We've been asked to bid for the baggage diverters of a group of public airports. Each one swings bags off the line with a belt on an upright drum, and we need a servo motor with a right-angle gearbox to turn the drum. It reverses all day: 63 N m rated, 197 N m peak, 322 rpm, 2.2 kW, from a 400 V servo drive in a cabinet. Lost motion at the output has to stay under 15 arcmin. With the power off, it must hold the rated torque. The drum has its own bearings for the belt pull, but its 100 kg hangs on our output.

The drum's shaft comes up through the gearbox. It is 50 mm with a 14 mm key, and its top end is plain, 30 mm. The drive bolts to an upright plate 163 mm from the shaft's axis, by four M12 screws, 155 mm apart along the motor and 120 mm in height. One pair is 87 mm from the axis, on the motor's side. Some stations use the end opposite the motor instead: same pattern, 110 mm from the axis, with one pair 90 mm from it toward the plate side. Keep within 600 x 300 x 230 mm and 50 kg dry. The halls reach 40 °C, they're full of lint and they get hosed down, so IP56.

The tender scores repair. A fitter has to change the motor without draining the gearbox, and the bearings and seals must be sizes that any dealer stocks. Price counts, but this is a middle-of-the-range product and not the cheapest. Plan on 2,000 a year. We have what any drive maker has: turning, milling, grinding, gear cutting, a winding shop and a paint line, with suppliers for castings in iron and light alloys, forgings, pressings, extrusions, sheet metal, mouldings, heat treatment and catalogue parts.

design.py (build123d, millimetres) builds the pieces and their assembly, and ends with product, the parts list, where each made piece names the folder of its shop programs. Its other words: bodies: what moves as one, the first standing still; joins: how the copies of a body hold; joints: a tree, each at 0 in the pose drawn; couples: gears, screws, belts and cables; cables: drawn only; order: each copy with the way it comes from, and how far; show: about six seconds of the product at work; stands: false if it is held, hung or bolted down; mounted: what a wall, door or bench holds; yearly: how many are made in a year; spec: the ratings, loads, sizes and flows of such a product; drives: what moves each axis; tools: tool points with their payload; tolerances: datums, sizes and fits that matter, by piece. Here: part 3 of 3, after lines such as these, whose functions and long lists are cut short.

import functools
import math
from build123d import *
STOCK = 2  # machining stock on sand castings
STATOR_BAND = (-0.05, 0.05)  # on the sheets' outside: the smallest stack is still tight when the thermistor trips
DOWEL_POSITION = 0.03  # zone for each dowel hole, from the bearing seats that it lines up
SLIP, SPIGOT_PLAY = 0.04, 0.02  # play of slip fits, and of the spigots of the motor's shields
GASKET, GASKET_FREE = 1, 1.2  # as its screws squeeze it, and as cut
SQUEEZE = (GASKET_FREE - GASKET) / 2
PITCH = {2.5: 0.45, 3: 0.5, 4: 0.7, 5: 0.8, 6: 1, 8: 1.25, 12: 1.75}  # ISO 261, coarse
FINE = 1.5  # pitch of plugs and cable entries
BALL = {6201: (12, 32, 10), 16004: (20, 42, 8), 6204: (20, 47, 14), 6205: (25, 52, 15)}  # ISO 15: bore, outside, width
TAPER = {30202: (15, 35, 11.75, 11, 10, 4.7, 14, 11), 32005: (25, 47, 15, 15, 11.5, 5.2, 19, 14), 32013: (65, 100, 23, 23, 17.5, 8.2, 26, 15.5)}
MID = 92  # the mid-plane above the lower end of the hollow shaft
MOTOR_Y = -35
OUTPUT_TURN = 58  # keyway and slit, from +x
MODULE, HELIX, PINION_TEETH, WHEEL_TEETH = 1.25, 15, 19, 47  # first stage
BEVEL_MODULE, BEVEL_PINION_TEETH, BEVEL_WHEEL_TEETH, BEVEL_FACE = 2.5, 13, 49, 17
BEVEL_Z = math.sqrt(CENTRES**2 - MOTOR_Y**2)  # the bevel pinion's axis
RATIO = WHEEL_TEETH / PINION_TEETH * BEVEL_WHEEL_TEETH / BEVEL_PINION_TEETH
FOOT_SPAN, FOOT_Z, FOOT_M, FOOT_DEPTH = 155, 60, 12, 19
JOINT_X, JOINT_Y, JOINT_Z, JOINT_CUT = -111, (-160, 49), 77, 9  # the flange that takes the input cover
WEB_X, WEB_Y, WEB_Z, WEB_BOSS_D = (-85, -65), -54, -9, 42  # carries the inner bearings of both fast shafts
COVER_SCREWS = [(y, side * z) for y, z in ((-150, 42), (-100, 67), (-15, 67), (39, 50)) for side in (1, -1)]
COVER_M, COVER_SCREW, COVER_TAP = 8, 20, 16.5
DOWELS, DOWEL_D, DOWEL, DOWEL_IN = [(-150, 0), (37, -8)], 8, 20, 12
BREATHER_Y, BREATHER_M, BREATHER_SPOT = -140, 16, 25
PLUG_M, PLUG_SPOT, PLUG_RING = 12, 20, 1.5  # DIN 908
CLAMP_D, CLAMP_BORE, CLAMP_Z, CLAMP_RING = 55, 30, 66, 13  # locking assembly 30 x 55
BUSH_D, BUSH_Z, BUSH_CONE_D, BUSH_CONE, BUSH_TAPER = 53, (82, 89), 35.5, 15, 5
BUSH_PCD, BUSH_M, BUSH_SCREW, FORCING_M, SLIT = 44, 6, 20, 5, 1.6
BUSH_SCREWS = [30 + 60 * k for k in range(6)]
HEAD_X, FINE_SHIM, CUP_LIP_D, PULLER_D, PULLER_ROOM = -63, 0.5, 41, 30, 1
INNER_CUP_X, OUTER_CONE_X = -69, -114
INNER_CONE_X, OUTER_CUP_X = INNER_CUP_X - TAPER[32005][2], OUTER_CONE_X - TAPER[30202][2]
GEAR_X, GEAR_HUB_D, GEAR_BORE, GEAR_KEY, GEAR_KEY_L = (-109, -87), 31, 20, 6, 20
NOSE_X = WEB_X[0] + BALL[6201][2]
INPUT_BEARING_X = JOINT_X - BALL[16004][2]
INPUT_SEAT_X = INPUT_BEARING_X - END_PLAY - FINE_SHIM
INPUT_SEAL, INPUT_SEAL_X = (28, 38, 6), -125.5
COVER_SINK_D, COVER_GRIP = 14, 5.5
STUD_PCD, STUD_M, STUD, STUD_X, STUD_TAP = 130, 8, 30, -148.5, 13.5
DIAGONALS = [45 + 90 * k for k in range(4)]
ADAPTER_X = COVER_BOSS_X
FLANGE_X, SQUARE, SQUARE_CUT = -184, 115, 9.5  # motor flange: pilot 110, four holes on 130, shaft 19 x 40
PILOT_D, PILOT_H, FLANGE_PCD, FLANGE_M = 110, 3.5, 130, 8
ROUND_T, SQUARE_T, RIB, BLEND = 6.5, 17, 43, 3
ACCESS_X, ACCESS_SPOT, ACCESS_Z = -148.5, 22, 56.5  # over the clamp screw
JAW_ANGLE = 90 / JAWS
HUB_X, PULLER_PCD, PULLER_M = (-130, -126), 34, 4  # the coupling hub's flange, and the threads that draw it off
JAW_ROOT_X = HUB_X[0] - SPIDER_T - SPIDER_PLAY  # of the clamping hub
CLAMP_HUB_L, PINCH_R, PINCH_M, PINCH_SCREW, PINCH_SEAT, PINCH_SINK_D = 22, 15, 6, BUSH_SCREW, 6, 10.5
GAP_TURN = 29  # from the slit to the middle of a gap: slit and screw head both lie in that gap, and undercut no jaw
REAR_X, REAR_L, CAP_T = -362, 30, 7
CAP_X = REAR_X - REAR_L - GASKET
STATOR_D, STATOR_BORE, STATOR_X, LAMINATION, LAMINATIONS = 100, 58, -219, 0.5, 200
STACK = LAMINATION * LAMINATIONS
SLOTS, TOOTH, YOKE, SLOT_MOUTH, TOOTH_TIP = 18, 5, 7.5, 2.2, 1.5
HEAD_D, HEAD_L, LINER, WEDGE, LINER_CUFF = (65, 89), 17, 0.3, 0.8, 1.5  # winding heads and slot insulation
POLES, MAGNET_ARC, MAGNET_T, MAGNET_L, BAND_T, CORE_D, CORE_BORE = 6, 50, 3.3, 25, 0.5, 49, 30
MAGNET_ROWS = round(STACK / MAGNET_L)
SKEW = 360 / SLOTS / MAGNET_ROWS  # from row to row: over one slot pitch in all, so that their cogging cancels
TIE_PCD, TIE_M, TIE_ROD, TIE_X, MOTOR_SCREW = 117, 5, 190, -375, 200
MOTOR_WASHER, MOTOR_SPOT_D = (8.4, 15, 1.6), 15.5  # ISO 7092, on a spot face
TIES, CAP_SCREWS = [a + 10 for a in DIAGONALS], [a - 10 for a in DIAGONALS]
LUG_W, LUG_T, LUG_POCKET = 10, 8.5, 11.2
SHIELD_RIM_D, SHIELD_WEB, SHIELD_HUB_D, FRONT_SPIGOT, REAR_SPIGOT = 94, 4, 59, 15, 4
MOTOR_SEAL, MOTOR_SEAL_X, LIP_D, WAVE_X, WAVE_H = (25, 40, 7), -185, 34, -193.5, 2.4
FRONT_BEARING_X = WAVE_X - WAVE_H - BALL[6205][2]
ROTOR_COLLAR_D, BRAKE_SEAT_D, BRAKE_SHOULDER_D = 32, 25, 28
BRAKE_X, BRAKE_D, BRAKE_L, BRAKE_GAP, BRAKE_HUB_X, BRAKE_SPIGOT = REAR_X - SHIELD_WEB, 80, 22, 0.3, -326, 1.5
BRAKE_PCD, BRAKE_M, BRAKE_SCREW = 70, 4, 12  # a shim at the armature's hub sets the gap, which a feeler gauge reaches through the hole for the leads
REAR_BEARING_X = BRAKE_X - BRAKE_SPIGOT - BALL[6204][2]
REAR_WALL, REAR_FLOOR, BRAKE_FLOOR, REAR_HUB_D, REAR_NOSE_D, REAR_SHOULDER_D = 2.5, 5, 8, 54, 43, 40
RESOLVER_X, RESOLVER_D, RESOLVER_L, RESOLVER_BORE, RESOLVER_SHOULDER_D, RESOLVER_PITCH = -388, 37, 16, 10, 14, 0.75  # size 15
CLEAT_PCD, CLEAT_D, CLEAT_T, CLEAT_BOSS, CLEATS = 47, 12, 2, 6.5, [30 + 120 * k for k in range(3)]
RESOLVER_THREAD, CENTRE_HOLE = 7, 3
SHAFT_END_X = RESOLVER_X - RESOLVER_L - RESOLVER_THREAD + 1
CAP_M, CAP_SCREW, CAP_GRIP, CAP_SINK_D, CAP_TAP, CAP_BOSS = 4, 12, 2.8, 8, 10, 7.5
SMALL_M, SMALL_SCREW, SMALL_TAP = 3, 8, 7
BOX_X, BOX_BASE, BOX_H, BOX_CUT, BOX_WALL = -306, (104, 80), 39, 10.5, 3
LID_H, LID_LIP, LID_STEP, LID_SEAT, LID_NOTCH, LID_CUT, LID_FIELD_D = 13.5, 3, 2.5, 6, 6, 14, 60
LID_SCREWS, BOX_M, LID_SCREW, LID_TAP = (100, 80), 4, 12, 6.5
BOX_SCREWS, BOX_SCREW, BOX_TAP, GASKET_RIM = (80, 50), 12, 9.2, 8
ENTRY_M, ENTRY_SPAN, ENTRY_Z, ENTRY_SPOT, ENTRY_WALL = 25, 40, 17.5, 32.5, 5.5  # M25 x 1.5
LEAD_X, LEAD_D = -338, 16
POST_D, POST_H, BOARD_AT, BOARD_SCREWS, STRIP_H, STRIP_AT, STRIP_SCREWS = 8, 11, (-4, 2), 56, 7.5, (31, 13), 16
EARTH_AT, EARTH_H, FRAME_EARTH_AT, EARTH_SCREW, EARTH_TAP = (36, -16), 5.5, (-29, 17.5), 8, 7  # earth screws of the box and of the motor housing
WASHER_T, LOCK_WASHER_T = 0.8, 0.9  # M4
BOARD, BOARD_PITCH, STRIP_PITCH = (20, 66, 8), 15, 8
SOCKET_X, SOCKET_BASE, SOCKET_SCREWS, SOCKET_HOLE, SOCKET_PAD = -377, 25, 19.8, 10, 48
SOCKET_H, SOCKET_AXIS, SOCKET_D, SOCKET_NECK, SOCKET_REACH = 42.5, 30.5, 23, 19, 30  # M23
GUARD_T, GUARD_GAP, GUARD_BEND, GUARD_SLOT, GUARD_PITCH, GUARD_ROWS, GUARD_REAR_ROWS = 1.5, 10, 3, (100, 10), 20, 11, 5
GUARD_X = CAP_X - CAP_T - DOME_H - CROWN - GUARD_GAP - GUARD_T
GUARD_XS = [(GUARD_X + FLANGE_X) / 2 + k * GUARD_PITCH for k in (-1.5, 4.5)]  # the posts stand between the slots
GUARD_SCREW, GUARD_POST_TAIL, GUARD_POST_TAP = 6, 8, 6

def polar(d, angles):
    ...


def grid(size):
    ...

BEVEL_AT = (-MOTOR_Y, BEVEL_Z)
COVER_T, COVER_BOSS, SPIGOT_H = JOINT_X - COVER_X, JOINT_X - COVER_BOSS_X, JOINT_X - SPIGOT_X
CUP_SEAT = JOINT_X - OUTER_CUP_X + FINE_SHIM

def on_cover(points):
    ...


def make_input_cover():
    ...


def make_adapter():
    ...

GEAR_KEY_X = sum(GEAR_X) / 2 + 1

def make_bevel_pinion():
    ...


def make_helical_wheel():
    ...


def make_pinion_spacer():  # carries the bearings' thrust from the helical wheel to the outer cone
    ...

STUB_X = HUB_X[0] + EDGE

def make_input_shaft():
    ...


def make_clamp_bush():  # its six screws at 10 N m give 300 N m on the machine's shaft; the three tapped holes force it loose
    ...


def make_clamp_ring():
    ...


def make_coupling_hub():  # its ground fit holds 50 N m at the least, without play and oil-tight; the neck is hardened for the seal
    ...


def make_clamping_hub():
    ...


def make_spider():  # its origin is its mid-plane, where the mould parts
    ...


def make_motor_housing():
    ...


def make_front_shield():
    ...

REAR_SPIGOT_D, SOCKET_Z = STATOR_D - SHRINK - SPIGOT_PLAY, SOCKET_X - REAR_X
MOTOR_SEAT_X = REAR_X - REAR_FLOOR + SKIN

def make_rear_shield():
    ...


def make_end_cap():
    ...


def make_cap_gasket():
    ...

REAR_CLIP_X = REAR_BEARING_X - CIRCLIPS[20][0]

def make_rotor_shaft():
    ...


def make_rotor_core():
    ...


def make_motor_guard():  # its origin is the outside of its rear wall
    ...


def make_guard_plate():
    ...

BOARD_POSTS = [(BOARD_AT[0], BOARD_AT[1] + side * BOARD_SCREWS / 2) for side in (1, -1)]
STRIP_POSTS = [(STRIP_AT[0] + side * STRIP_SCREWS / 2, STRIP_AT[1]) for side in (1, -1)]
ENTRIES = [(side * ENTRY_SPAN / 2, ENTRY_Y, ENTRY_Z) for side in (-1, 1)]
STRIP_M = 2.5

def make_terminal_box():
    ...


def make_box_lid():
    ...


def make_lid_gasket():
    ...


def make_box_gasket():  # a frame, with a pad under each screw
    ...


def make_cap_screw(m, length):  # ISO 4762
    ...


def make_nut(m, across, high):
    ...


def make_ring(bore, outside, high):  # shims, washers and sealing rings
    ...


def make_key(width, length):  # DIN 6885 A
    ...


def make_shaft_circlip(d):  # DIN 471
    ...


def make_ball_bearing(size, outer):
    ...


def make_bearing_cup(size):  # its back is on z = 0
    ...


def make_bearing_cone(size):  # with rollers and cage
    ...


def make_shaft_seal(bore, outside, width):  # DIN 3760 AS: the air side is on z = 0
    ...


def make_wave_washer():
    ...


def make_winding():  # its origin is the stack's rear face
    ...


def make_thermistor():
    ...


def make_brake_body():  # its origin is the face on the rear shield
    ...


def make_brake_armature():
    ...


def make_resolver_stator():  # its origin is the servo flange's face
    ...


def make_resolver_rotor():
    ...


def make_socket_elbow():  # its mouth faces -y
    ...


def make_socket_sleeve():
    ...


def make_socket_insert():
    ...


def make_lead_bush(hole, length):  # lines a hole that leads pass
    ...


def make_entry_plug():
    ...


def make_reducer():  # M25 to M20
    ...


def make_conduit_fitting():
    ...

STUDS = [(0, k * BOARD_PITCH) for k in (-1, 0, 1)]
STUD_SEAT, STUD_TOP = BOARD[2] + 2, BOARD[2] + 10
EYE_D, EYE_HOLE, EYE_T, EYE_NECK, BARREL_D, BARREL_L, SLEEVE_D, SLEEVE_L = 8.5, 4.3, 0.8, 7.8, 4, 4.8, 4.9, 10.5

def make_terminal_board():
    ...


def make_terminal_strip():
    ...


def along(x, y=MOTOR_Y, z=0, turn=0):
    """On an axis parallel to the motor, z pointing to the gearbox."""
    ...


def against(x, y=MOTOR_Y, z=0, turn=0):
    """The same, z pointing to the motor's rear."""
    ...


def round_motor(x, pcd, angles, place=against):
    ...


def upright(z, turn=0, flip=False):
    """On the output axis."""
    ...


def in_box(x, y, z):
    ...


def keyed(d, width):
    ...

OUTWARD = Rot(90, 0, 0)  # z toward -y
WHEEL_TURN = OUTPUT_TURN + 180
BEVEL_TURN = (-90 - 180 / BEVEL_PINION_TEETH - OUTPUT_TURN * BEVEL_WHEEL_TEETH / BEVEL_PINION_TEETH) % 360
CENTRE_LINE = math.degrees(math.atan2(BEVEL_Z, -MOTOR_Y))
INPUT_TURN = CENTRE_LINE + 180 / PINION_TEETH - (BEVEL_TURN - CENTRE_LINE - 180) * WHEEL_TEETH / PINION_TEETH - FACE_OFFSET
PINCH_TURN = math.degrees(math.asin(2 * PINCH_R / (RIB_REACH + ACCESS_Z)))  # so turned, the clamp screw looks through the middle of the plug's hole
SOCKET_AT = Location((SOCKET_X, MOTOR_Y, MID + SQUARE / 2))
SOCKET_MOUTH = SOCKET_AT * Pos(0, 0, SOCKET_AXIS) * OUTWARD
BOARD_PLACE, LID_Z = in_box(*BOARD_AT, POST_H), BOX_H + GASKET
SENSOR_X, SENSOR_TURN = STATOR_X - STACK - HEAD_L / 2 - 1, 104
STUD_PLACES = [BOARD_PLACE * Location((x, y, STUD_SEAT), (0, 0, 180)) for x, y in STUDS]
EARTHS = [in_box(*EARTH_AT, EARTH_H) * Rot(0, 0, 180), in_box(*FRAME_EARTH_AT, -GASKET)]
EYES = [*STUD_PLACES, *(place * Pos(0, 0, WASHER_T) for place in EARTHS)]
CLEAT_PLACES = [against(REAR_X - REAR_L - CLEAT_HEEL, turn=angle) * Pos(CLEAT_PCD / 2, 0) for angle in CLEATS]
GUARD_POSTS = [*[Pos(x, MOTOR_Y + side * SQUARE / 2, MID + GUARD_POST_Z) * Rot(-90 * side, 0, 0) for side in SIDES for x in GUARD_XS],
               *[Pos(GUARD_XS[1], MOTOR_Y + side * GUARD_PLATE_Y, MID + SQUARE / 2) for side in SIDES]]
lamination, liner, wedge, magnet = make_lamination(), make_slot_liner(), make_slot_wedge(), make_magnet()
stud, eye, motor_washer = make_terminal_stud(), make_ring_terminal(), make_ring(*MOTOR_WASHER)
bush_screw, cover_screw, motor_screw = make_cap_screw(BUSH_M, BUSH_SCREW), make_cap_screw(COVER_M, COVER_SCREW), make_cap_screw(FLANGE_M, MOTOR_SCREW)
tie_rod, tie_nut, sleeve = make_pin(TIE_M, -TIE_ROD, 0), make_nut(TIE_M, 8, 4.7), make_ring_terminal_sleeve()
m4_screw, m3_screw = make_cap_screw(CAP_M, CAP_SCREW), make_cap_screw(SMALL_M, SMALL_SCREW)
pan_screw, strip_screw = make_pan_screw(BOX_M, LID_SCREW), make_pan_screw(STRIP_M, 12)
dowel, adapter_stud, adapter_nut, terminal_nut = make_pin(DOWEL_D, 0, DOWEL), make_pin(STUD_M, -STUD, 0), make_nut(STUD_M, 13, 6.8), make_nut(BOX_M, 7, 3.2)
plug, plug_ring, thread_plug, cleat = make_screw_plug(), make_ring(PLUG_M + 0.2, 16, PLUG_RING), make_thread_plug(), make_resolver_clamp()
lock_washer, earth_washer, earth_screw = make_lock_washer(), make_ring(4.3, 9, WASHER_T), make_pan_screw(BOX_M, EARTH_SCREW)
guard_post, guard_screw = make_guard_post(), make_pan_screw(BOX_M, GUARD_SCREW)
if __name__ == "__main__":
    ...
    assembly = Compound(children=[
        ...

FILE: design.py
        upright(CLAMP_Z, OUTPUT_TURN) * make_clamp_ring(),  # Clamp ring-1
        upright(BUSH_Z[0], OUTPUT_TURN) * make_clamp_bush(),  # Clamp bush-1
        *[upright(BUSH_Z[1], OUTPUT_TURN) * Pos(p) * bush_screw for p in polar(BUSH_PCD, BUSH_SCREWS)],  # Bush screw
        along(0, 0, BEVEL_Z, BEVEL_TURN) * make_bevel_pinion(),  # Bevel pinion-1
        along(INNER_CUP_X, 0, BEVEL_Z) * make_ring(CUP_LIP_D, TAPER[32005][1] - 0.1, FINE_SHIM),  # Pinion shim-1
        against(INNER_CUP_X, 0, BEVEL_Z) * make_bearing_cone(32005),  # Inner pinion cone-1
        against(INNER_CUP_X, 0, BEVEL_Z) * make_bearing_cup(32005),  # Inner pinion cup-1
        along(GEAR_KEY_X, 0, BEVEL_Z, BEVEL_TURN) * keyed(GEAR_BORE, GEAR_KEY) * make_key(GEAR_KEY, GEAR_KEY_L),  # Helical wheel key-1
        along(GEAR_X[0], 0, BEVEL_Z, BEVEL_TURN) * make_helical_wheel(),  # Helical wheel-1
        along(OUTER_CONE_X, 0, BEVEL_Z) * make_pinion_spacer(),  # Pinion spacer-1
        along(OUTER_CUP_X, 0, BEVEL_Z) * make_bearing_cone(30202),  # Outer pinion cone-1
        along(OUTER_CUP_X, 0, BEVEL_Z) * make_bearing_cup(30202),  # Outer pinion cup-1
        against(OUTER_CUP_X, 0, BEVEL_Z) * make_ring(PULLER_D, TAPER[30202][1] - 0.1, FINE_SHIM),  # Preload shim-1
        along(STUB_X, turn=INPUT_TURN) * make_input_shaft(),  # Input shaft-1
        along(WEB_X[0]) * make_ball_bearing(6201, False),  # Nose bearing inner ring-1
        along(WEB_X[0]) * make_ball_bearing(6201, True),  # Nose bearing outer ring-1
        along(INPUT_BEARING_X) * make_ball_bearing(16004, False),  # Input bearing inner ring-1
        along(INPUT_BEARING_X) * make_ball_bearing(16004, True),  # Input bearing outer ring-1
        along(INPUT_SEAT_X) * make_ring(INPUT_SEAL[1], BALL[16004][1] - 0.1, FINE_SHIM),  # Input shim-1
        along(JOINT_X) * make_input_cover(),  # Input cover-1
        *[against(JOINT_X + DOWEL_IN, y, z) * dowel for y, z in DOWELS],  # Dowel
        *[against(JOINT_X - COVER_GRIP, y, z) * cover_screw for y, z in COVER_SCREWS],  # Cover screw
        along(INPUT_SEAL_X) * make_shaft_seal(*INPUT_SEAL),  # Input seal-1
        against(HUB_X[0], turn=PINCH_TURN + GAP_TURN + 2 * JAW_ANGLE) * make_coupling_hub(),  # Coupling hub-1
        along((JAW_ROOT_X + HUB_X[0]) / 2, turn=PINCH_TURN + GAP_TURN + JAW_ANGLE) * make_spider(),  # Spider-1
        along(JAW_ROOT_X, turn=PINCH_TURN) * make_clamping_hub(),  # Clamping hub-1
        along(ACCESS_X, turn=PINCH_TURN) * Pos(PINCH_R, PINCH_SEAT) * Rot(-90, 0, 0) * make_cap_screw(PINCH_M, PINCH_SCREW),  # Clamp screw-1
        along(ADAPTER_X) * make_adapter(),  # Adapter-1
        *[place * adapter_stud for place in round_motor(STUD_X, STUD_PCD, DIAGONALS)],  # Adapter stud
        *[place * adapter_nut for place in round_motor(ADAPTER_X - ROUND_T, STUD_PCD, DIAGONALS)],  # Adapter nut
        along(REAR_X) * make_motor_housing(),  # Motor housing-1
        *[along(STATOR_X - (k + 1) * LAMINATION) * lamination for k in range(LAMINATIONS)],  # Lamination
        *[along(STATOR_X - STACK, turn=360 / SLOTS * k) * liner for k in range(SLOTS)],  # Slot liner
        *[along(STATOR_X - STACK, turn=360 / SLOTS * k) * wedge for k in range(SLOTS)],  # Slot wedge
        along(STATOR_X - STACK) * make_winding(),  # Stator winding-1
        along(SENSOR_X, turn=SENSOR_TURN) * Pos(HEAD_D[1] / 2, 0) * Rot(90, 90, 0) * make_thermistor(),  # Thermistor-1
        along(FLANGE_X) * make_front_shield(),  # Front shield-1
        along(MOTOR_SEAL_X - MOTOR_SEAL[2]) * make_shaft_seal(*MOTOR_SEAL),  # Motor seal-1
        against(WAVE_X) * make_wave_washer(),  # Wave washer-1
        along(FRONT_BEARING_X) * make_ball_bearing(6205, False),  # Front bearing inner ring-1

        along(FRONT_BEARING_X) * make_ball_bearing(6205, True),  # Front bearing outer ring-1
        along(SHAFT_END_X) * make_rotor_shaft(),  # Rotor shaft-1
        along(STATOR_X - STACK) * make_rotor_core(),  # Rotor core-1
        *[along(STATOR_X - (row + 1) * MAGNET_L, turn=360 / POLES * k + SKEW * row) * magnet for row in range(MAGNET_ROWS) for k in range(POLES)],  # Magnet
        along(STATOR_X - STACK) * make_ring(CORE_D + 2 * MAGNET_T, CORE_D + 2 * (MAGNET_T + BAND_T), STACK),  # Rotor band-1
        along(BRAKE_HUB_X) * make_ring(BRAKE_SEAT_D + 0.1, 35, FINE_SHIM),  # Brake shim-1
        along(BRAKE_X) * make_brake_armature(),  # Brake armature-1
        along(BRAKE_X) * make_brake_body(),  # Brake magnet-1
        *[place * m4_screw for place in round_motor(REAR_X - BRAKE_FLOOR, BRAKE_PCD, DIAGONALS)],  # Brake screw
        along(REAR_X) * make_rear_shield(),  # Rear shield-1
        along(REAR_BEARING_X) * make_ball_bearing(6204, False),  # Rear bearing inner ring-1
        along(REAR_BEARING_X) * make_ball_bearing(6204, True),  # Rear bearing outer ring-1
        along(REAR_CLIP_X) * make_shaft_circlip(20),  # Rotor circlip-1
        *[place * tie_rod for place in round_motor(TIE_X, TIE_PCD, TIES)],  # Tie rod
        *[place * tie_nut for place in round_motor(REAR_X - REAR_FLOOR, TIE_PCD, TIES)],  # Tie nut
        *[place * motor_washer for place in round_motor(MOTOR_SEAT_X, FLANGE_PCD, DIAGONALS)],  # Motor washer
        *[place * motor_screw for place in round_motor(MOTOR_SEAT_X - MOTOR_WASHER[2], FLANGE_PCD, DIAGONALS)],  # Motor screw
        along(RESOLVER_X) * make_resolver_stator(),  # Resolver stator-1
        along(RESOLVER_X) * make_resolver_rotor(),  # Resolver rotor-1
        against(RESOLVER_X - RESOLVER_L) * make_nut(RESOLVER_BORE, 16, 5),  # Resolver nut-1
        *[place * cleat for place in CLEAT_PLACES],  # Resolver clamp
        *[place * Pos(0, 0, CLEAT_T) * m3_screw for place in CLEAT_PLACES],  # Resolver screw
        along(CAP_X - SQUEEZE) * make_cap_gasket(),  # Cap gasket-1
        along(CAP_X) * make_end_cap(),  # End cap-1
        *[place * m4_screw for place in round_motor(CAP_X - CAP_GRIP, TIE_PCD, CAP_SCREWS)],  # Cap screw
        SOCKET_AT * make_lead_bush(SOCKET_HOLE, 5),  # Lead bush-1
        SOCKET_AT * make_socket_elbow(),  # Socket elbow-1
        SOCKET_MOUTH * make_socket_sleeve(),  # Socket sleeve-1
        SOCKET_MOUTH * make_socket_insert(),  # Socket insert-1
        *[SOCKET_AT * Pos(x, y, 3) * m3_screw for x, y in grid((SOCKET_SCREWS, SOCKET_SCREWS))],  # Socket screw
        in_box(0, 0, -GASKET - SQUEEZE) * make_box_gasket(),  # Box gasket-1
        in_box(0, 0, 0) * make_terminal_box(),  # Terminal box-1
        *[in_box(x, y, BOX_WALL) * m4_screw for x, y in grid(BOX_SCREWS)],  # Box screw
        in_box(LEAD_X - BOX_X, 0, BOX_WALL) * make_lead_bush(LEAD_D, 12),  # Winding lead bush-1
        BOARD_PLACE * make_terminal_board(),  # Terminal board-1
        *[BOARD_PLACE * Pos(p) * stud for p in STUDS],  # Terminal stud
        *[place * eye for place in EYES],  # Ring terminal
        *[place * sleeve for place in EYES],  # Terminal sleeve
        *[place * Pos(0, 0, EYE_T) * lock_washer for place in EYES],  # Lock washer
        *[place * Pos(0, 0, EYE_T + LOCK_WASHER_T) * terminal_nut for place in STUD_PLACES],  # Terminal nut
        *[in_box(x, y, POST_H + BOARD[2] / 2) * pan_screw for x, y in BOARD_POSTS],  # Board screw
        in_box(*STRIP_AT, STRIP_H) * make_terminal_strip(),  # Terminal strip-1
        *[in_box(x, y, STRIP_H + 6.4) * strip_screw for x, y in STRIP_POSTS],  # Strip screw
        *[place * earth_washer for place in EARTHS],  # Earth washer
        *[place * Pos(0, 0, WASHER_T + EYE_T + LOCK_WASHER_T) * earth_screw for place in EARTHS],  # Earth screw
        in_box(*ENTRIES[0]) * OUTWARD * make_entry_plug(),  # Entry plug-1
        in_box(*ENTRIES[1]) * OUTWARD * make_reducer(),  # Reducing ring-1
        in_box(*ENTRIES[1]) * OUTWARD * Pos(0, 0, 4) * make_conduit_fitting(),  # Conduit fitting-1
        in_box(0, 0, BOX_H - SQUEEZE) * make_lid_gasket(),  # Lid gasket-1
        in_box(0, 0, LID_Z) * make_box_lid(),  # Box lid-1
        *[in_box(x, y, LID_Z + LID_SEAT) * pan_screw for x, y in grid(LID_SCREWS)],  # Lid screw
        *[place * guard_post for place in GUARD_POSTS],  # Guard post
        along(GUARD_X) * make_motor_guard(),  # Motor guard-1
        Pos(GUARD_XS[1], MOTOR_Y, MID + SQUARE / 2 + GUARD_GAP) * make_guard_plate(),  # Guard plate-1
        *[place * Pos(0, 0, GUARD_GAP + GUARD_T) * guard_screw for place in GUARD_POSTS],  # Guard screw
    ])


# ================================================================ Product
def made(name, material, finish, **more):
    return {name: {"folder": name.lower().replace(" ", "_"), "material": material, "finish": finish, **more}}


def bought(names, what, material, finish, grams, **more):
    """One part, or the parts of one unit with a mass for each."""
    names, grams = (names, grams) if isinstance(names, list) else ([names], [grams])
    return {name: {"bought": what, "material": material, "finish": finish, "grams": g, **more} for name, g in zip(names, grams)}


def standard(name, size, finish="zinc steel"):
    return {name: {"bought": size, "finish": finish}}


def thread(male, d, start, end, pitch=None, at=(0, 0)):
    return {"male": male, "d": d, "pitch": pitch or PITCH[d], "from": [*at, start], "to": [*at, end]}


def ball_bearing(name, size):
    return {f"{name} {ring} ring": {"bought": f"BEARING {size}"} for ring in ("inner", "outer")}


def taper_bearing(name, size, grams):
    return bought([f"{name} cone", f"{name} cup"], f"taper roller bearing {size}, " + " x ".join(map(str, TAPER[size][:3])), "bearing steel 100Cr6",
                  "ground steel", grams)


def copies(name, count, first=1):
    return [f"{name}-{k}" for k in range(first, first + count)]


def put(names, way, travel=40, **more):
    return {"put": [n if n[0] == "@" or n[-1].isdigit() else n + "-1" for n in (names if isinstance(names, list) else [names])],
            **({"from": way, "travel": travel} if way else {}), **more}


def rings(name):
    return [f"{name} inner ring", f"{name} outer ring"]


def lead(d, colour, *points):
    """Points are measured from the motor's axis."""
    return {"d": d, "finish": colour, "through": [["housing", [x, MOTOR_Y + y, MID + z], list(way)] for (x, y, z), way in points]}


GREY, BLACK, IRON, GEAR_STEEL, DIE_ALLOY = "#bcc7d3 paint", "#1c1c1e paint", "cast iron", "case-hardening steel 16MnCr5", "aluminium A380"
REAR, FRONT, UP, DOWN, NEAR, FAR = [-1, 0, 0], [1, 0, 0], [0, 0, 1], [0, 0, -1], [0, -1, 0], [0, 1, 0]
STACKED, MAGNETS = copies("Lamination", LAMINATIONS), copies("Magnet", POLES * MAGNET_ROWS)
FLOOR, CRIMP = SQUARE / 2 + GASKET, EYE_NECK + BARREL_L - 1
EYE_Z, STRIP_Z, STRIP_Y = FLOOR + POST_H + STUD_SEAT + 2, FLOOR + STRIP_H + 3.4, STRIP_AT[1] + 6
BOARD_X, CUFF = BOX_X + BOARD_AT[0], EYE_NECK + SLEEVE_L
POLE_XS = [BOX_X + STRIP_AT[0] + (k - 1.5) * STRIP_PITCH for k in range(4)]
SENSOR_Y, SENSOR_Z = polar(HEAD_D[1] + 2, [SENSOR_TURN])[0]
MOTOR_TORQUE, MOTOR_PEAK, MOTOR_RPM, EFFICIENCY = 7, 22, 3000, 0.96


def dowelled(datums, holes):
    """Datums are the joint face and the seats of the two fast shafts."""
    return {"datums": datums, "features": [{"at": at, "size": "H7", "position": DOWEL_POSITION} for at in holes]}


def to_strip(pole):
    """A lead's way under the board and round the strip's end, into its far side."""
    lane, z = 1.5 * pole, FLOOR + POST_H - 2
    return [((BOARD_X - CUFF, BOARD_AT[1] + 6 + lane, z), FRONT), ((BOARD_X, BOARD_AT[1] + 6 + lane, z), FRONT), ((POLE_XS[0] - 6 - lane, STRIP_Y + 2, z), FAR),
            ((POLE_XS[pole], STRIP_Y + 3, STRIP_Z), NEAR), ((POLE_XS[pole], STRIP_Y, STRIP_Z), NEAR)]


product = {
    "name": "Servo geared motor with helical-bevel gearbox",
    "yearly": 2000,
    "pieces": {
        **made("Gear housing", IRON, GREY), **made("Input cover", IRON, GREY), **made("Adapter", IRON, GREY),
        **made("Hollow shaft", "alloy steel 42CrMo4", "ground steel"), **made("Wheel spacer", "mild steel S235", "steel"),
        **made("Bevel wheel", GEAR_STEEL, "steel"), **made("Bevel pinion", GEAR_STEEL, "steel"),
        **made("Helical wheel", GEAR_STEEL, "steel"), **made("Input shaft", GEAR_STEEL, "steel"),
        **made("Clamp bush", "alloy steel 42CrMo4", "steel"), **made("Clamp ring", "alloy steel 42CrMo4", "steel"),
        **made("Coupling hub", "alloy steel 42CrMo4", "steel"), **made("Clamping hub", "steel C45", "steel"), **made("Spider", "TPU", "red plastic"),
        **made("Motor housing", "aluminium 6063-T6", BLACK),
        **made("Front shield", DIE_ALLOY, "aluminium", threads=[thread(False, TIE_M, 0, -LUG_T, at=p) for p in polar(TIE_PCD, TIES)]),
        **made("Rear shield", DIE_ALLOY, BLACK), **made("End cap", DIE_ALLOY, BLACK),
        **made("Terminal box", DIE_ALLOY, BLACK), **made("Box lid", DIE_ALLOY, BLACK),
        **made("Rotor shaft", "steel C45", "ground steel", threads=[thread(True, RESOLVER_BORE, 0, RESOLVER_THREAD, RESOLVER_PITCH)]),
        **made("Lamination", "electrical steel M400-50A", "grey steel"), **made("Rotor core", "steel C45", "steel"),
        **made("Cap gasket", "rubber NBR", "black rubber"),
        **made("Box gasket", "rubber NBR", "black rubber"), **made("Lid gasket", "rubber NBR", "black rubber"),
        **made("Pinion spacer", "mild steel S235", "steel"),
        **made("Motor guard", "stainless steel 1.4301", "bright steel"), **made("Guard plate", "stainless steel 1.4301", "bright steel"),
        **bought("Guard post", "hexagon standoff M4, 10 long, 7 across flats, with a threaded end of 8, stainless steel", "stainless steel 1.4301",
                 "bright steel", 3.5, threads=[thread(True, BOX_M, 0, -GUARD_POST_TAIL), thread(False, BOX_M, GUARD_GAP, GUARD_GAP - GUARD_POST_TAP)]),
        **taper_bearing("Output bearing", 32013, [420, 200]), **taper_bearing("Inner pinion", 32005, [74, 36]),
        **taper_bearing("Outer pinion", 30202, [34, 16]),
        **ball_bearing("Nose bearing", 6201), **ball_bearing("Front bearing", 6205), **ball_bearing("Rear bearing", 6204),
        **bought(rings("Input bearing"), "deep groove ball bearing 16004, 20 x 42 x 8", "bearing steel 100Cr6", "ground steel", [15, 36]),
        **bought("Grease ring", "Nilos ring 32013 XAV, steel sheet 0.3", "steel strip, cold rolled", "zinc steel", 12.5),
        **bought("Output seal", "rotary shaft seal 65 x 100 x 10, type AS, nbr", "rubber NBR", "black rubber", 75),
        **bought("Input seal", "rotary shaft seal 28 x 38 x 6, type AS, fkm", "rubber FKM", "brown rubber", 7),
        **bought("Motor seal", "rotary shaft seal 25 x 40 x 7, type AS, fkm", "rubber FKM", "brown rubber", 12),
        **bought("Output circlip", "bore circlip DIN 472 100 x 3, groove 103.5 x 3.15", "spring steel", "blackened spring steel", 48, flexible=True),
        **bought("Rotor circlip", "shaft circlip DIN 471 20 x 1.2, groove 19 x 1.3", "spring steel", "blackened spring steel", 1.3, flexible=True),
        **bought("Output shim", "bearing shim 90 x 100 x 1, steel", "steel strip, cold rolled", "steel", 11.5),
        **bought("Pinion shim", "bearing shim 41 x 47 x 0.5, steel", "steel strip, cold rolled", "steel", 1.6),
        **bought("Preload shim", "bearing shim 30 x 35 x 0.5, steel", "steel strip, cold rolled", "steel", 1),
        **bought("Input shim", "bearing shim 38 x 42 x 0.5, steel", "steel strip, cold rolled", "steel", 1),
        **bought("Brake shim", "shim ring 25 x 35 x 0.5, steel, DIN 988", "steel strip, cold rolled", "steel", 1.85),
        **bought("Wave washer", "wave spring washer for bearing 6205, 51.6 x 43.5 x 0.6, free height 3.8, 100 N at 2.4", "spring steel", "bright steel", 2.85,
                 flexible=True),
        **bought("Bevel wheel key", "parallel key DIN6885 A 12 x 8 x 22, steel C45", "steel C45", "bright steel", 14.6),
        **bought("Helical wheel key", "parallel key DIN6885 A 6 x 6 x 20, steel C45", "steel C45", "bright steel", 5.3),
        **bought("Motor washer", "washer ISO 7092, 8.4 x 15 x 1.6, steel 300 HV", "steel C45", "zinc steel", 1.5),
        **bought("Screw plug", "screw plug DIN908 M12x1.5, steel, hexagon socket 6", "mild steel S235", GREY, 13.4,
                 threads=[thread(True, PLUG_M, -2.25, -12, FINE)]),
        **bought("Plug ring", "flat sealing ring DIN 7603 12 x 16 x 1.5, copper, for M12", "copper", "copper", 1.1),
        **bought("Thread plug", "protective thread plug M12, polyethylene", "LDPE", "#8c8d84 plastic", 1, threads=[thread(True, FOOT_M, -1, -10)]),
        **bought("Breather", "gearbox breather valve M16 x 1.5", "PA6", "#6db8ee plastic", 6, threads=[thread(True, BREATHER_M, -1, -10, FINE)]),
        **bought("Breather valve", "gearbox breather valve M16 x 1.5", "rubber NBR", "black rubber", 0.6),
        **bought("Breather ring", "flat sealing ring 16 x 24 x 1.5, nbr", "rubber NBR", "black rubber", 0.5),
        # Aramid paper between the phases in both winding heads is laced in with the coils, and isn't drawn
        **bought("Stator winding", "enamelled copper winding wire 0.71 mm, two in hand, class F, 44 turns a slot, three full-pitch coils in series a phase, "
                 "wound three-phase in star, 400 V 5.2 A", "copper", "copper", 1650),
        **bought("Slot liner", "slot liner, aramid paper 0.28 mm", "aramid paper", "#e8dfc0 plastic", 1, flexible=True),
        **bought("Slot wedge", "slot wedge, aramid board 0.8 mm", "aramid paper", "#e8dfc0 plastic", 0.45, flexible=True),
        **bought("Thermistor", "PTC thermistor 145 C, DIN 44081", "epoxy", "white plastic", 0.3),
        **bought("Magnet", "NdFeB arc magnet N38SH, 3.3 x 25, 50 degrees", "NdFeB", "nickel", 14),
        **bought("Rotor band", "glass fibre banding tape in epoxy, 0.5 mm", "glass fibre", "#c9c08a plastic", 17),
        **bought("Brake magnet", "permanent-magnet holding brake 9 N m, 24 V 0.75 A, 80 x 40", "mild steel S235", "zinc steel", 600,
                 threads=[thread(False, BRAKE_M, 0, BRAKE_SCREW, at=p) for p in polar(BRAKE_PCD, DIAGONALS)]),
        **bought("Brake armature", "permanent-magnet holding brake 9 N m, 24 V 0.75 A, 80 x 40", "mild steel S235", "nitrided grey steel", 165),
        **bought(["Resolver stator", "Resolver rotor"], "frameless resolver, size 15, one pole pair, 7 V 38 mA", "electrical steel and copper", "steel",
                 [60, 25]),
        **bought("Resolver clamp", "servo clamp 3.2 x 12 x 2, steel", "steel C45", "zinc steel", 1.6),
        **bought("Lead bush", "cable grommet bush for a 10 mm hole, 7 mm bore", "rubber NBR", "black rubber", 0.4),
        **bought("Winding lead bush", "cable grommet bush for a 16 mm hole, 13 mm bore", "silicone", "black silicone", 1.2),
        **bought("Socket elbow", "angled flange socket M23, 12 pins, 160 V 7 A, IP67, with O-ring", "zinc", "#2a2a2c paint", 60),
        **bought("Socket sleeve", "angled flange socket M23, 12 pins, 160 V 7 A, IP67, with O-ring", "brass", "nickel", 8),
        **bought("Socket insert", "angled flange socket M23, 12 pins, 160 V 7 A, IP67, with O-ring", "PBT-GF30", "black plastic", 2),
        **bought("Entry plug", "blanking plug M25 x 1.5 with O-ring, nickel-plated brass", "brass", "#dedcd0 paint", 55,
                 threads=[thread(True, ENTRY_M, 0, -8, FINE)]),
        **bought("Reducing ring", "knurled reducer M25 x 1.5 to M20 x 1.5 with O-ring, nickel-plated brass", "brass", "nickel", 21,
                 threads=[thread(True, ENTRY_M, 0, -7, FINE), thread(False, 20, 4, -7, FINE)]),
        **bought("Conduit fitting", "conduit fitting M20 x 1.5 for NW 17 conduit with sealing ring, polyamide", "PA6", "black plastic", 11,
                 threads=[thread(True, 20, 0, -9, FINE)]),
        **bought("Terminal board", "motor terminal board with barriers, 3 studs M4, 690 V 16 A", "bakelite", "#d8cfb4 plastic", 16),
        **bought("Terminal stud", "motor terminal board with barriers, 3 studs M4, 690 V 16 A", "brass", "brass", 2.3,
                 threads=[thread(True, BOX_M, STUD_SEAT, STUD_TOP)]),
        **bought("Ring terminal", "crimp ring terminal M4, blue, 1.5-2.5 mm2, insulated for 115 C", "copper, tinned", "tin", 0.74),
        **bought("Terminal sleeve", "crimp ring terminal M4, blue, 1.5-2.5 mm2, insulated for 115 C", "PC V0", "blue plastic", 0.09),
        **bought("Lock washer", "spring lock washer M4, DIN 127 B, 4.1 x 7.6 x 0.9", "spring steel", "zinc steel", 0.2),
        **bought("Terminal strip", "terminal strip, 4 poles, 2.5 mm2, 450 V, 24 A", "PA6 and brass", "white plastic", 8.8),
        # Screws on turning parts, the resolver's nut and clamp screws, and the brake and motor screws are set with thread-locking compound.
        # The motor screws are of class 10.9 and take 15 N m: 10 kN each when cold, and 18 kN when the aluminium under them is hot.
        **standard("Bush screw", f"ISO4762 M{BUSH_M}x{BUSH_SCREW}", "blackened steel"), **standard("Cover screw", f"ISO4762 M{COVER_M}x{COVER_SCREW}"),
        **standard("Dowel", f"ISO2338 {DOWEL_D}x{DOWEL}", "ground steel"),
        **standard("Clamp screw", f"ISO4762 M{PINCH_M}x{PINCH_SCREW}", "blackened steel"),
        **standard("Adapter stud", f"ROD M{STUD_M}x{STUD}"), **standard("Adapter nut", f"ISO4032 M{STUD_M}"),
        **standard("Tie rod", f"ROD M{TIE_M}x{TIE_ROD}"), **standard("Tie nut", f"ISO4032 M{TIE_M}"),
        **standard("Motor screw", f"ISO4762 M{FLANGE_M}x{MOTOR_SCREW}"),
        **standard("Brake screw", f"ISO4762 M{BRAKE_M}x{BRAKE_SCREW}"), **standard("Cap screw", f"ISO4762 M{CAP_M}x{CAP_SCREW}", "blackened steel"),
        **standard("Box screw", f"ISO4762 M{BOX_M}x{BOX_SCREW}"),
        **standard("Resolver screw", f"ISO4762 M{SMALL_M}x{SMALL_SCREW}"), **standard("Socket screw", f"ISO4762 M{SMALL_M}x{SMALL_SCREW}", "blackened steel"),
        **standard("Resolver nut", f"ISO4035 M{RESOLVER_BORE}x{RESOLVER_PITCH}"),
        **standard("Terminal nut", f"ISO4032 M{BOX_M}", "brass"), **standard("Board screw", f"ISO7045 M{BOX_M}x{LID_SCREW}"),
        **standard("Strip screw", f"ISO7045 M{STRIP_M}x12"),
        **standard("Earth washer", f"ISO7089 M{BOX_M}", "brass"), **standard("Earth screw", f"ISO7045 M{BOX_M}x{EARTH_SCREW}", "brass"),
        **standard("Lid screw", f"ISO7045 M{BOX_M}x{LID_SCREW}"),
        **standard("Guard screw", f"ISO7045 M{BOX_M}x{GUARD_SCREW}"),
    },
    "bodies": {
        "housing": ["Gear housing-1"],
        "output": ["Hollow shaft-1", "Bevel wheel-1", "Bevel wheel key-1", "Wheel spacer-1", *copies("Output bearing cone", 2), "Clamp ring-1", "Clamp bush-1",
                   *copies("Bush screw", 6), "Grease ring-1"],
        "bevel shaft": ["Bevel pinion-1", "Inner pinion cone-1", "Helical wheel key-1", "Helical wheel-1", "Pinion spacer-1", "Outer pinion cone-1"],
        "rotor": ["Rotor shaft-1", "Rotor core-1", *MAGNETS, "Rotor band-1", "Brake armature-1", "Front bearing inner ring-1", "Rear bearing inner ring-1",
                  "Brake shim-1", "Rotor circlip-1", "Resolver rotor-1", "Resolver nut-1",
                  "Clamping hub-1", "Clamp screw-1", "Spider-1", "Coupling hub-1", "Input shaft-1",
                  "Input bearing inner ring-1", "Nose bearing inner ring-1"],
    },
    # The faces under the input cover, at both ends of the motor housing and under the adapter carry liquid sealant, which isn't drawn
    "joins": [
        ["Bevel wheel-1", "Hollow shaft-1", "press"], *[[cone, "Hollow shaft-1", "press"] for cone in copies("Output bearing cone", 2)],
        ["Clamp ring-1", "Hollow shaft-1", "clamp"],  # no screw crosses the slit: six along the axis wedge the ring outward into the bore
        *[[name, "Bevel pinion-1", "press"] for name in ("Inner pinion cone-1", "Helical wheel-1", "Outer pinion cone-1")],
        ["Input bearing inner ring-1", "Input shaft-1", "press"], ["Nose bearing inner ring-1", "Input shaft-1", "press"],
        ["Coupling hub-1", "Input shaft-1", "press"], ["Clamping hub-1", "Rotor shaft-1", "clamp"],
        *[[a, b, "glue"] for a, b in zip(STACKED, STACKED[1:])],  # bonding varnish
        *[[sheet, "Motor housing-1", "press"] for sheet in STACKED],  # the housing is warmed and shrunk on
        *[[name, "Stator winding-1", "glue"] for name in (*copies("Slot liner", SLOTS), *copies("Slot wedge", SLOTS), "Thermistor-1")],
        ["Slot liner-1", "Lamination-1", "glue"],  # impregnating resin bonds every liner to the whole stack
        *[[name, "Rotor shaft-1", "press"] for name in ("Rotor core-1", "Brake armature-1", "Front bearing inner ring-1", "Rear bearing inner ring-1")],
        *[[magnet, other, "glue"] for magnet in MAGNETS for other in ("Rotor core-1", "Rotor band-1")],
        # Seals, dowels and bushes are sold oversize, and drawn at the size of their holes
        *[[name, "Gear housing-1", "press"] for name in (*copies("Output seal", 2), *copies("Dowel", 2))],
        ["Input seal-1", "Input cover-1", "press"], ["Motor seal-1", "Front shield-1", "press"],
        ["Lead bush-1", "Rear shield-1", "press"], ["Winding lead bush-1", "Terminal box-1", "press"],
        # Circlips are sprung into their grooves with pliers
        *[[clip, "Gear housing-1", "snap"] for clip in copies("Output circlip", 2)], ["Rotor circlip-1", "Rotor shaft-1", "snap"],
    ],
    "joints": [
        {"name": "output", "type": "hinge", "on": "housing", "moves": "output", "at": [0, 0, MID], "axis": UP},
        {"name": "bevel shaft", "type": "hinge", "on": "housing", "moves": "bevel shaft", "at": [GEAR_X[1], 0, MID + BEVEL_Z], "axis": FRONT},
        {"name": "rotor", "type": "hinge", "on": "housing", "moves": "rotor", "at": [FLANGE_X, MOTOR_Y, MID], "axis": FRONT},
    ],
    # The motor drives the gears; they are listed from the output back, as that is the axis which the controller moves
    "couples": [
        {"follows": "bevel shaft", "drive": "output", "ratio": -BEVEL_WHEEL_TEETH / BEVEL_PINION_TEETH, "between": ["Bevel pinion-1", "Bevel wheel-1"]},
        {"follows": "rotor", "drive": "bevel shaft", "ratio": -WHEEL_TEETH / PINION_TEETH, "between": ["Input shaft-1", "Helical wheel-1"]},
    ],
    "drives": [{"joint": "output", "by": ["Stator winding-1", "Rotor core-1"], "rated": round(MOTOR_TORQUE * RATIO * EFFICIENCY),
                "peak": round(MOTOR_PEAK * RATIO * EFFICIENCY), "speed": round(MOTOR_RPM * 6 / RATIO), "brake": True}],
    "tools": [{"on": "Clamp bush-1", "at": [0, 0, MID + BUSH_Z[1]], "payload_kg": 100}],
    # The servo drive stands in a cabinet of its own, and its stop circuit takes the torque off and drops the brake.
    # Power: three phases from the drive's 400 V bridge, 5.2 A rated and 17 A peak, by the conduit fitting to the board's studs;
    # 1.5 mm2 leads to the winding. The drive limits the current, and its mains input is fused.
    # Earth: the supply's lands on the box's earth screw, and a lead bonds that to a screw in the motor housing; both faces are kept bare.
    # Brake: 24 V 0.75 A from the drive's brake output, to poles 1 and 2 of the strip. Thermistor: the drive's PTC input, 2.5 V 1 mA, on poles 3 and 4.
    # Resolver: 7 V 38 mA excitation, sine and cosine, from the drive's feedback input by the M23 socket; six cores, drawn as one sleeve
    "cables": [
        *[lead(2.6, colour, ((LEAD_X + 3, 3 * k, HEAD_D[1] / 2 - 2.5), UP), ((LEAD_X + 3, 3 * k, FLOOR + 4), UP),
               *(((BOARD_X - reach, BOARD_AT[1] + k * BOARD_PITCH, EYE_Z), FRONT) for reach in (CUFF - 2, CRIMP)))
          for k, colour in ((-1, "black silicone"), (0, "blue silicone"), (1, "red silicone"))],
        *[lead(1.4, colour, ((BRAKE_X + BRAKE_L - 6, y, BRAKE_D / 2 - 1), UP), ((LEAD_X - 4, y, FLOOR - 10), UP), ((LEAD_X - 4, y, FLOOR + 4), UP),
               *to_strip(pole)) for pole, y, colour in ((0, 0, "red silicone"), (1, 2, "blue silicone"))],
        *[lead(1, "white silicone", ((SENSOR_X - 2, SENSOR_Y + dy, SENSOR_Z), REAR), ((LEAD_X - 1.5, dy - 3, FLOOR - 10), UP),
               ((LEAD_X - 1.5, dy - 3, FLOOR + 4), UP), *to_strip(pole)) for pole, dy in ((2, 0.7), (3, -0.7))],
        lead(3, "grey rubber", ((RESOLVER_X - 12, 0, LIP_D / 2 - 1), UP), ((RESOLVER_X, 0, 35), FRONT), ((SOCKET_X, 0, SOCKET_PAD + 1), UP),
             ((SOCKET_X, 0, SQUARE / 2 + SOCKET_AXIS - 11), UP), ((SOCKET_X, -SOCKET_NECK - 1, SQUARE / 2 + SOCKET_AXIS), NEAR)),
        lead(2.6, "green and yellow silicone",
             *(((BOX_X + EARTH_AT[0] - reach, EARTH_AT[1], FLOOR + EARTH_H + WASHER_T + BARREL_D / 2), REAR) for reach in (CRIMP, CUFF)),
             ((BOARD_X + BOARD[0] / 2, FRAME_EARTH_AT[1] - 9, FLOOR + BOX_WALL + 2), FAR),
             *(((BOX_X + FRAME_EARTH_AT[0] + reach, FRAME_EARTH_AT[1], SQUARE / 2 + WASHER_T + BARREL_D / 2), REAR) for reach in (CUFF, CRIMP))),
    ],
    "order": [
        put("Gear housing", None),
        put("Bevel wheel", None, path=[[0, 0, -35.5], [0, -65, 0], [-190, 0, 0]]),
        {"group": "hollow shaft", "steps": [put("Hollow shaft", None), put("Bevel wheel key", [*polar(2, [WHEEL_TURN])[0], 0], 12),
                                            put("Grease ring", UP, 60), put("Output bearing cone-1", UP, 60)]},
        put("@hollow shaft", UP, 190),
        put("Wheel spacer", DOWN, 90), put("Output bearing cone-2", DOWN, 60),
        *[put(f"{name}-{k}", way) for k, way in ((1, UP), (2, DOWN)) for name in ("Output bearing cup", "Output shim", "Output circlip", "Output seal")],
        put("Pinion shim", REAR, 60),
        put(copies("Dowel", 2), REAR),
        # The two fast shafts are meshed and set into the cover, and the coupling hub is pressed on with the input shaft's bare nose on the anvil.
        # The nose bearing then shuts the helical wheel in, and the whole slides into the housing.
        {"group": "input unit", "steps": [
            put("Input cover", None), put("Preload shim", FRONT), put("Outer pinion cup", FRONT), put("Input shim", FRONT),
            put("Input seal", REAR), put(copies("Adapter stud", 4), REAR),
            {"group": "fast shafts", "steps": [
                put("Bevel pinion", None), put("Inner pinion cup", REAR, 80), put("Inner pinion cone", REAR, 80),
                put("Helical wheel key", [0, *polar(2, [BEVEL_TURN])[0]], 10), put("Helical wheel", REAR, 60),
                put("Pinion spacer", REAR), put("Outer pinion cone", REAR),
                {"group": "input shaft", "steps": [put("Input shaft", None), put(rings("Input bearing"), REAR)]},
                put("@input shaft", [0, *polar(2, [CENTRE_LINE + 180])[0]], 20)]},
            put("@fast shafts", FRONT), put("Coupling hub", REAR), put(rings("Nose bearing"), FRONT, 50)]},
        put("@input unit", REAR, 90), put(copies("Cover screw", len(COVER_SCREWS)), REAR), put("Spider", REAR),
        # The motor is closed and tested with the adapter on it, and plugs into the spider as one unit, which four nuts hold.
        {"group": "motor", "steps": [
            put("Motor housing", None),
            {"group": "stator", "steps": [put(STACKED[0], None), *[put(sheet, REAR, 5) for sheet in STACKED[1:]],
                                          put(copies("Slot liner", SLOTS), REAR, STACK + 10), put("Stator winding", None, in_place="wound"),
                                          put(copies("Slot wedge", SLOTS), REAR, STACK + 2 * HEAD_L), put("Thermistor", UP, 10)]},
            put("@stator", REAR, 170),
            {"group": "front shield", "steps": [put("Front shield", None), put("Motor seal", FRONT), put("Wave washer", REAR)]},
            put("@front shield", FRONT),
            {"group": "rotor", "steps": [put("Rotor shaft", None), put("Rotor core", REAR, 200),
                                         *[put(MAGNETS[k:k + POLES], REAR, 200) for k in range(0, len(MAGNETS), POLES)],
                                         put("Rotor band", None, in_place="wound"),
                                         put("Brake shim", REAR, 100), put("Brake armature", REAR, 100), put(rings("Front bearing"), FRONT, 80)]},
            put("@rotor", REAR, 240),
            {"group": "rear shield", "steps": [put("Rear shield", None), put(rings("Rear bearing"), FRONT), put("Brake magnet", FRONT),
                                               put(copies("Brake screw", 4), REAR)]},
            put("@rear shield", REAR, 80), put(copies("Tie rod", 4), REAR, 220), put(copies("Tie nut", 4), REAR), put("Rotor circlip", REAR),
            put("Resolver rotor", REAR), put("Resolver nut", REAR), put("Resolver stator", REAR), put(copies("Resolver clamp", 3), REAR),
            put(copies("Resolver screw", 3), REAR),
            put("Lead bush", UP), put(["Socket elbow", "Socket sleeve", "Socket insert"], UP), put(copies("Socket screw", 4), UP, 50),
            put("Box gasket", UP), put("Terminal box", UP, 60), put(copies("Box screw", 4), UP, 60), put("Winding lead bush", UP, 60),
            put(copies("Earth washer", 2), UP, 60), *[put([f"Ring terminal-{k}", f"Terminal sleeve-{k}"], UP, 60) for k in (4, 5)],
            put(copies("Lock washer", 2, 4), UP, 60), put(copies("Earth screw", 2), UP, 60),
            put(["Terminal board", *copies("Terminal stud", 3)], UP), put(copies("Board screw", 2), UP),
            *[put([f"Ring terminal-{k}", f"Terminal sleeve-{k}"], UP) for k in (1, 2, 3)], put(copies("Lock washer", 3), UP),
            put(copies("Terminal nut", 3), UP),
            put("Terminal strip", UP), put(copies("Strip screw", 2), UP),
            put("Entry plug", NEAR), put("Reducing ring", NEAR), put("Conduit fitting", NEAR), put("Lid gasket", UP), put("Box lid", UP),
            put(copies("Lid screw", 4), UP),
            put("Clamping hub", FRONT), put("Clamp screw", [0, *polar(2, [PINCH_TURN + 90])[0]]),
            put("Adapter", FRONT, 70), put(copies("Motor washer", 4), REAR, 60), put(copies("Motor screw", 4), REAR, 250),
            put("Cap gasket", REAR), put("End cap", REAR), put(copies("Cap screw", 4), REAR),
            *[put(copies("Guard post", 2, k), way) for k, way in ((1, FAR), (3, NEAR), (5, UP))],
            put("Motor guard", DOWN, 150), put("Guard plate", UP),
            *[put(copies("Guard screw", 2, k), way) for k, way in ((1, FAR), (3, NEAR), (5, UP))],
        ]},
        put("@motor", REAR),
        *[put(nut, None, path=[[-12, 0, 0], [0, *way]]) for nut, way in zip(copies("Adapter nut", 4), polar(SQUARE, DIAGONALS))],
        *[put(f"{name}-{k}", way) for k, way in ((1, DOWN), (2, FRONT), (3, UP)) for name in ("Plug ring", "Screw plug")],
        put("Breather ring", UP), put(["Breather", "Breather valve"], UP), put(copies("Thread plug", 4), NEAR),
        put("Clamp ring", UP), put("Clamp bush", UP), put(copies("Bush screw", 6), UP),
    ],

    "tolerances": {
        "Gear housing": dowelled([[JOINT_X, MOTOR_Y, JOINT_Z - JOINT_CUT], [INNER_CUP_X - STOCK, 0, BEVEL_Z], [NOSE_X - STOCK, MOTOR_Y, 0]],
                                 [[JOINT_X + DOWEL_IN / 2, y, z] for y, z in DOWELS]),
        "Input cover": dowelled([[0, JOINT_Z - JOINT_CUT, 0], [*BEVEL_AT, -CUP_SEAT / 2], [0, 0, -BALL[16004][2] / 2]],
                                [[x, y, -COVER_T / 2] for x, y in on_cover(DOWELS)]),
        # The pilot of IEC 60072 is j6; a lathe holds one grade wider
        "Front shield": {"features": [{"at": [PILOT_D / 2, 0, PILOT_H / 2], "size": "js7"},
                                      {"at": [(STATOR_D - SPIGOT_PLAY) / 2, 0, -(LUG_T + FRONT_SPIGOT) / 2], "size": "js7"}]},
        "Rear shield": {"features": [{"at": [REAR_SPIGOT_D / 2, 0, REAR_SPIGOT / 2], "size": "js7"}]},
        "Lamination": {"features": [{"at": [STATOR_D / 2, 0, LAMINATION / 2], "size": list(STATOR_BAND)}]},
    },
    "show": [{"move": {"output": 360}, "seconds": 2.5}, {"move": {"output": 270}, "seconds": 1}, {"move": {"output": 0}, "seconds": 2.5}],
    "stands": False,
    "mounted": ["Gear housing-1"],
    # Three litres of ISO VG 220 oil stand up to the level plug, and the grease ring keeps the upper bearing's grease in; oil and grease aren't drawn
    "spec": {"grams": 44000, "volts": 400, "watts": 2200, "ip": 56, "loads": [{"joint": "output", "newton_metres": round(MOTOR_PEAK * RATIO * EFFICIENCY)}]},
}
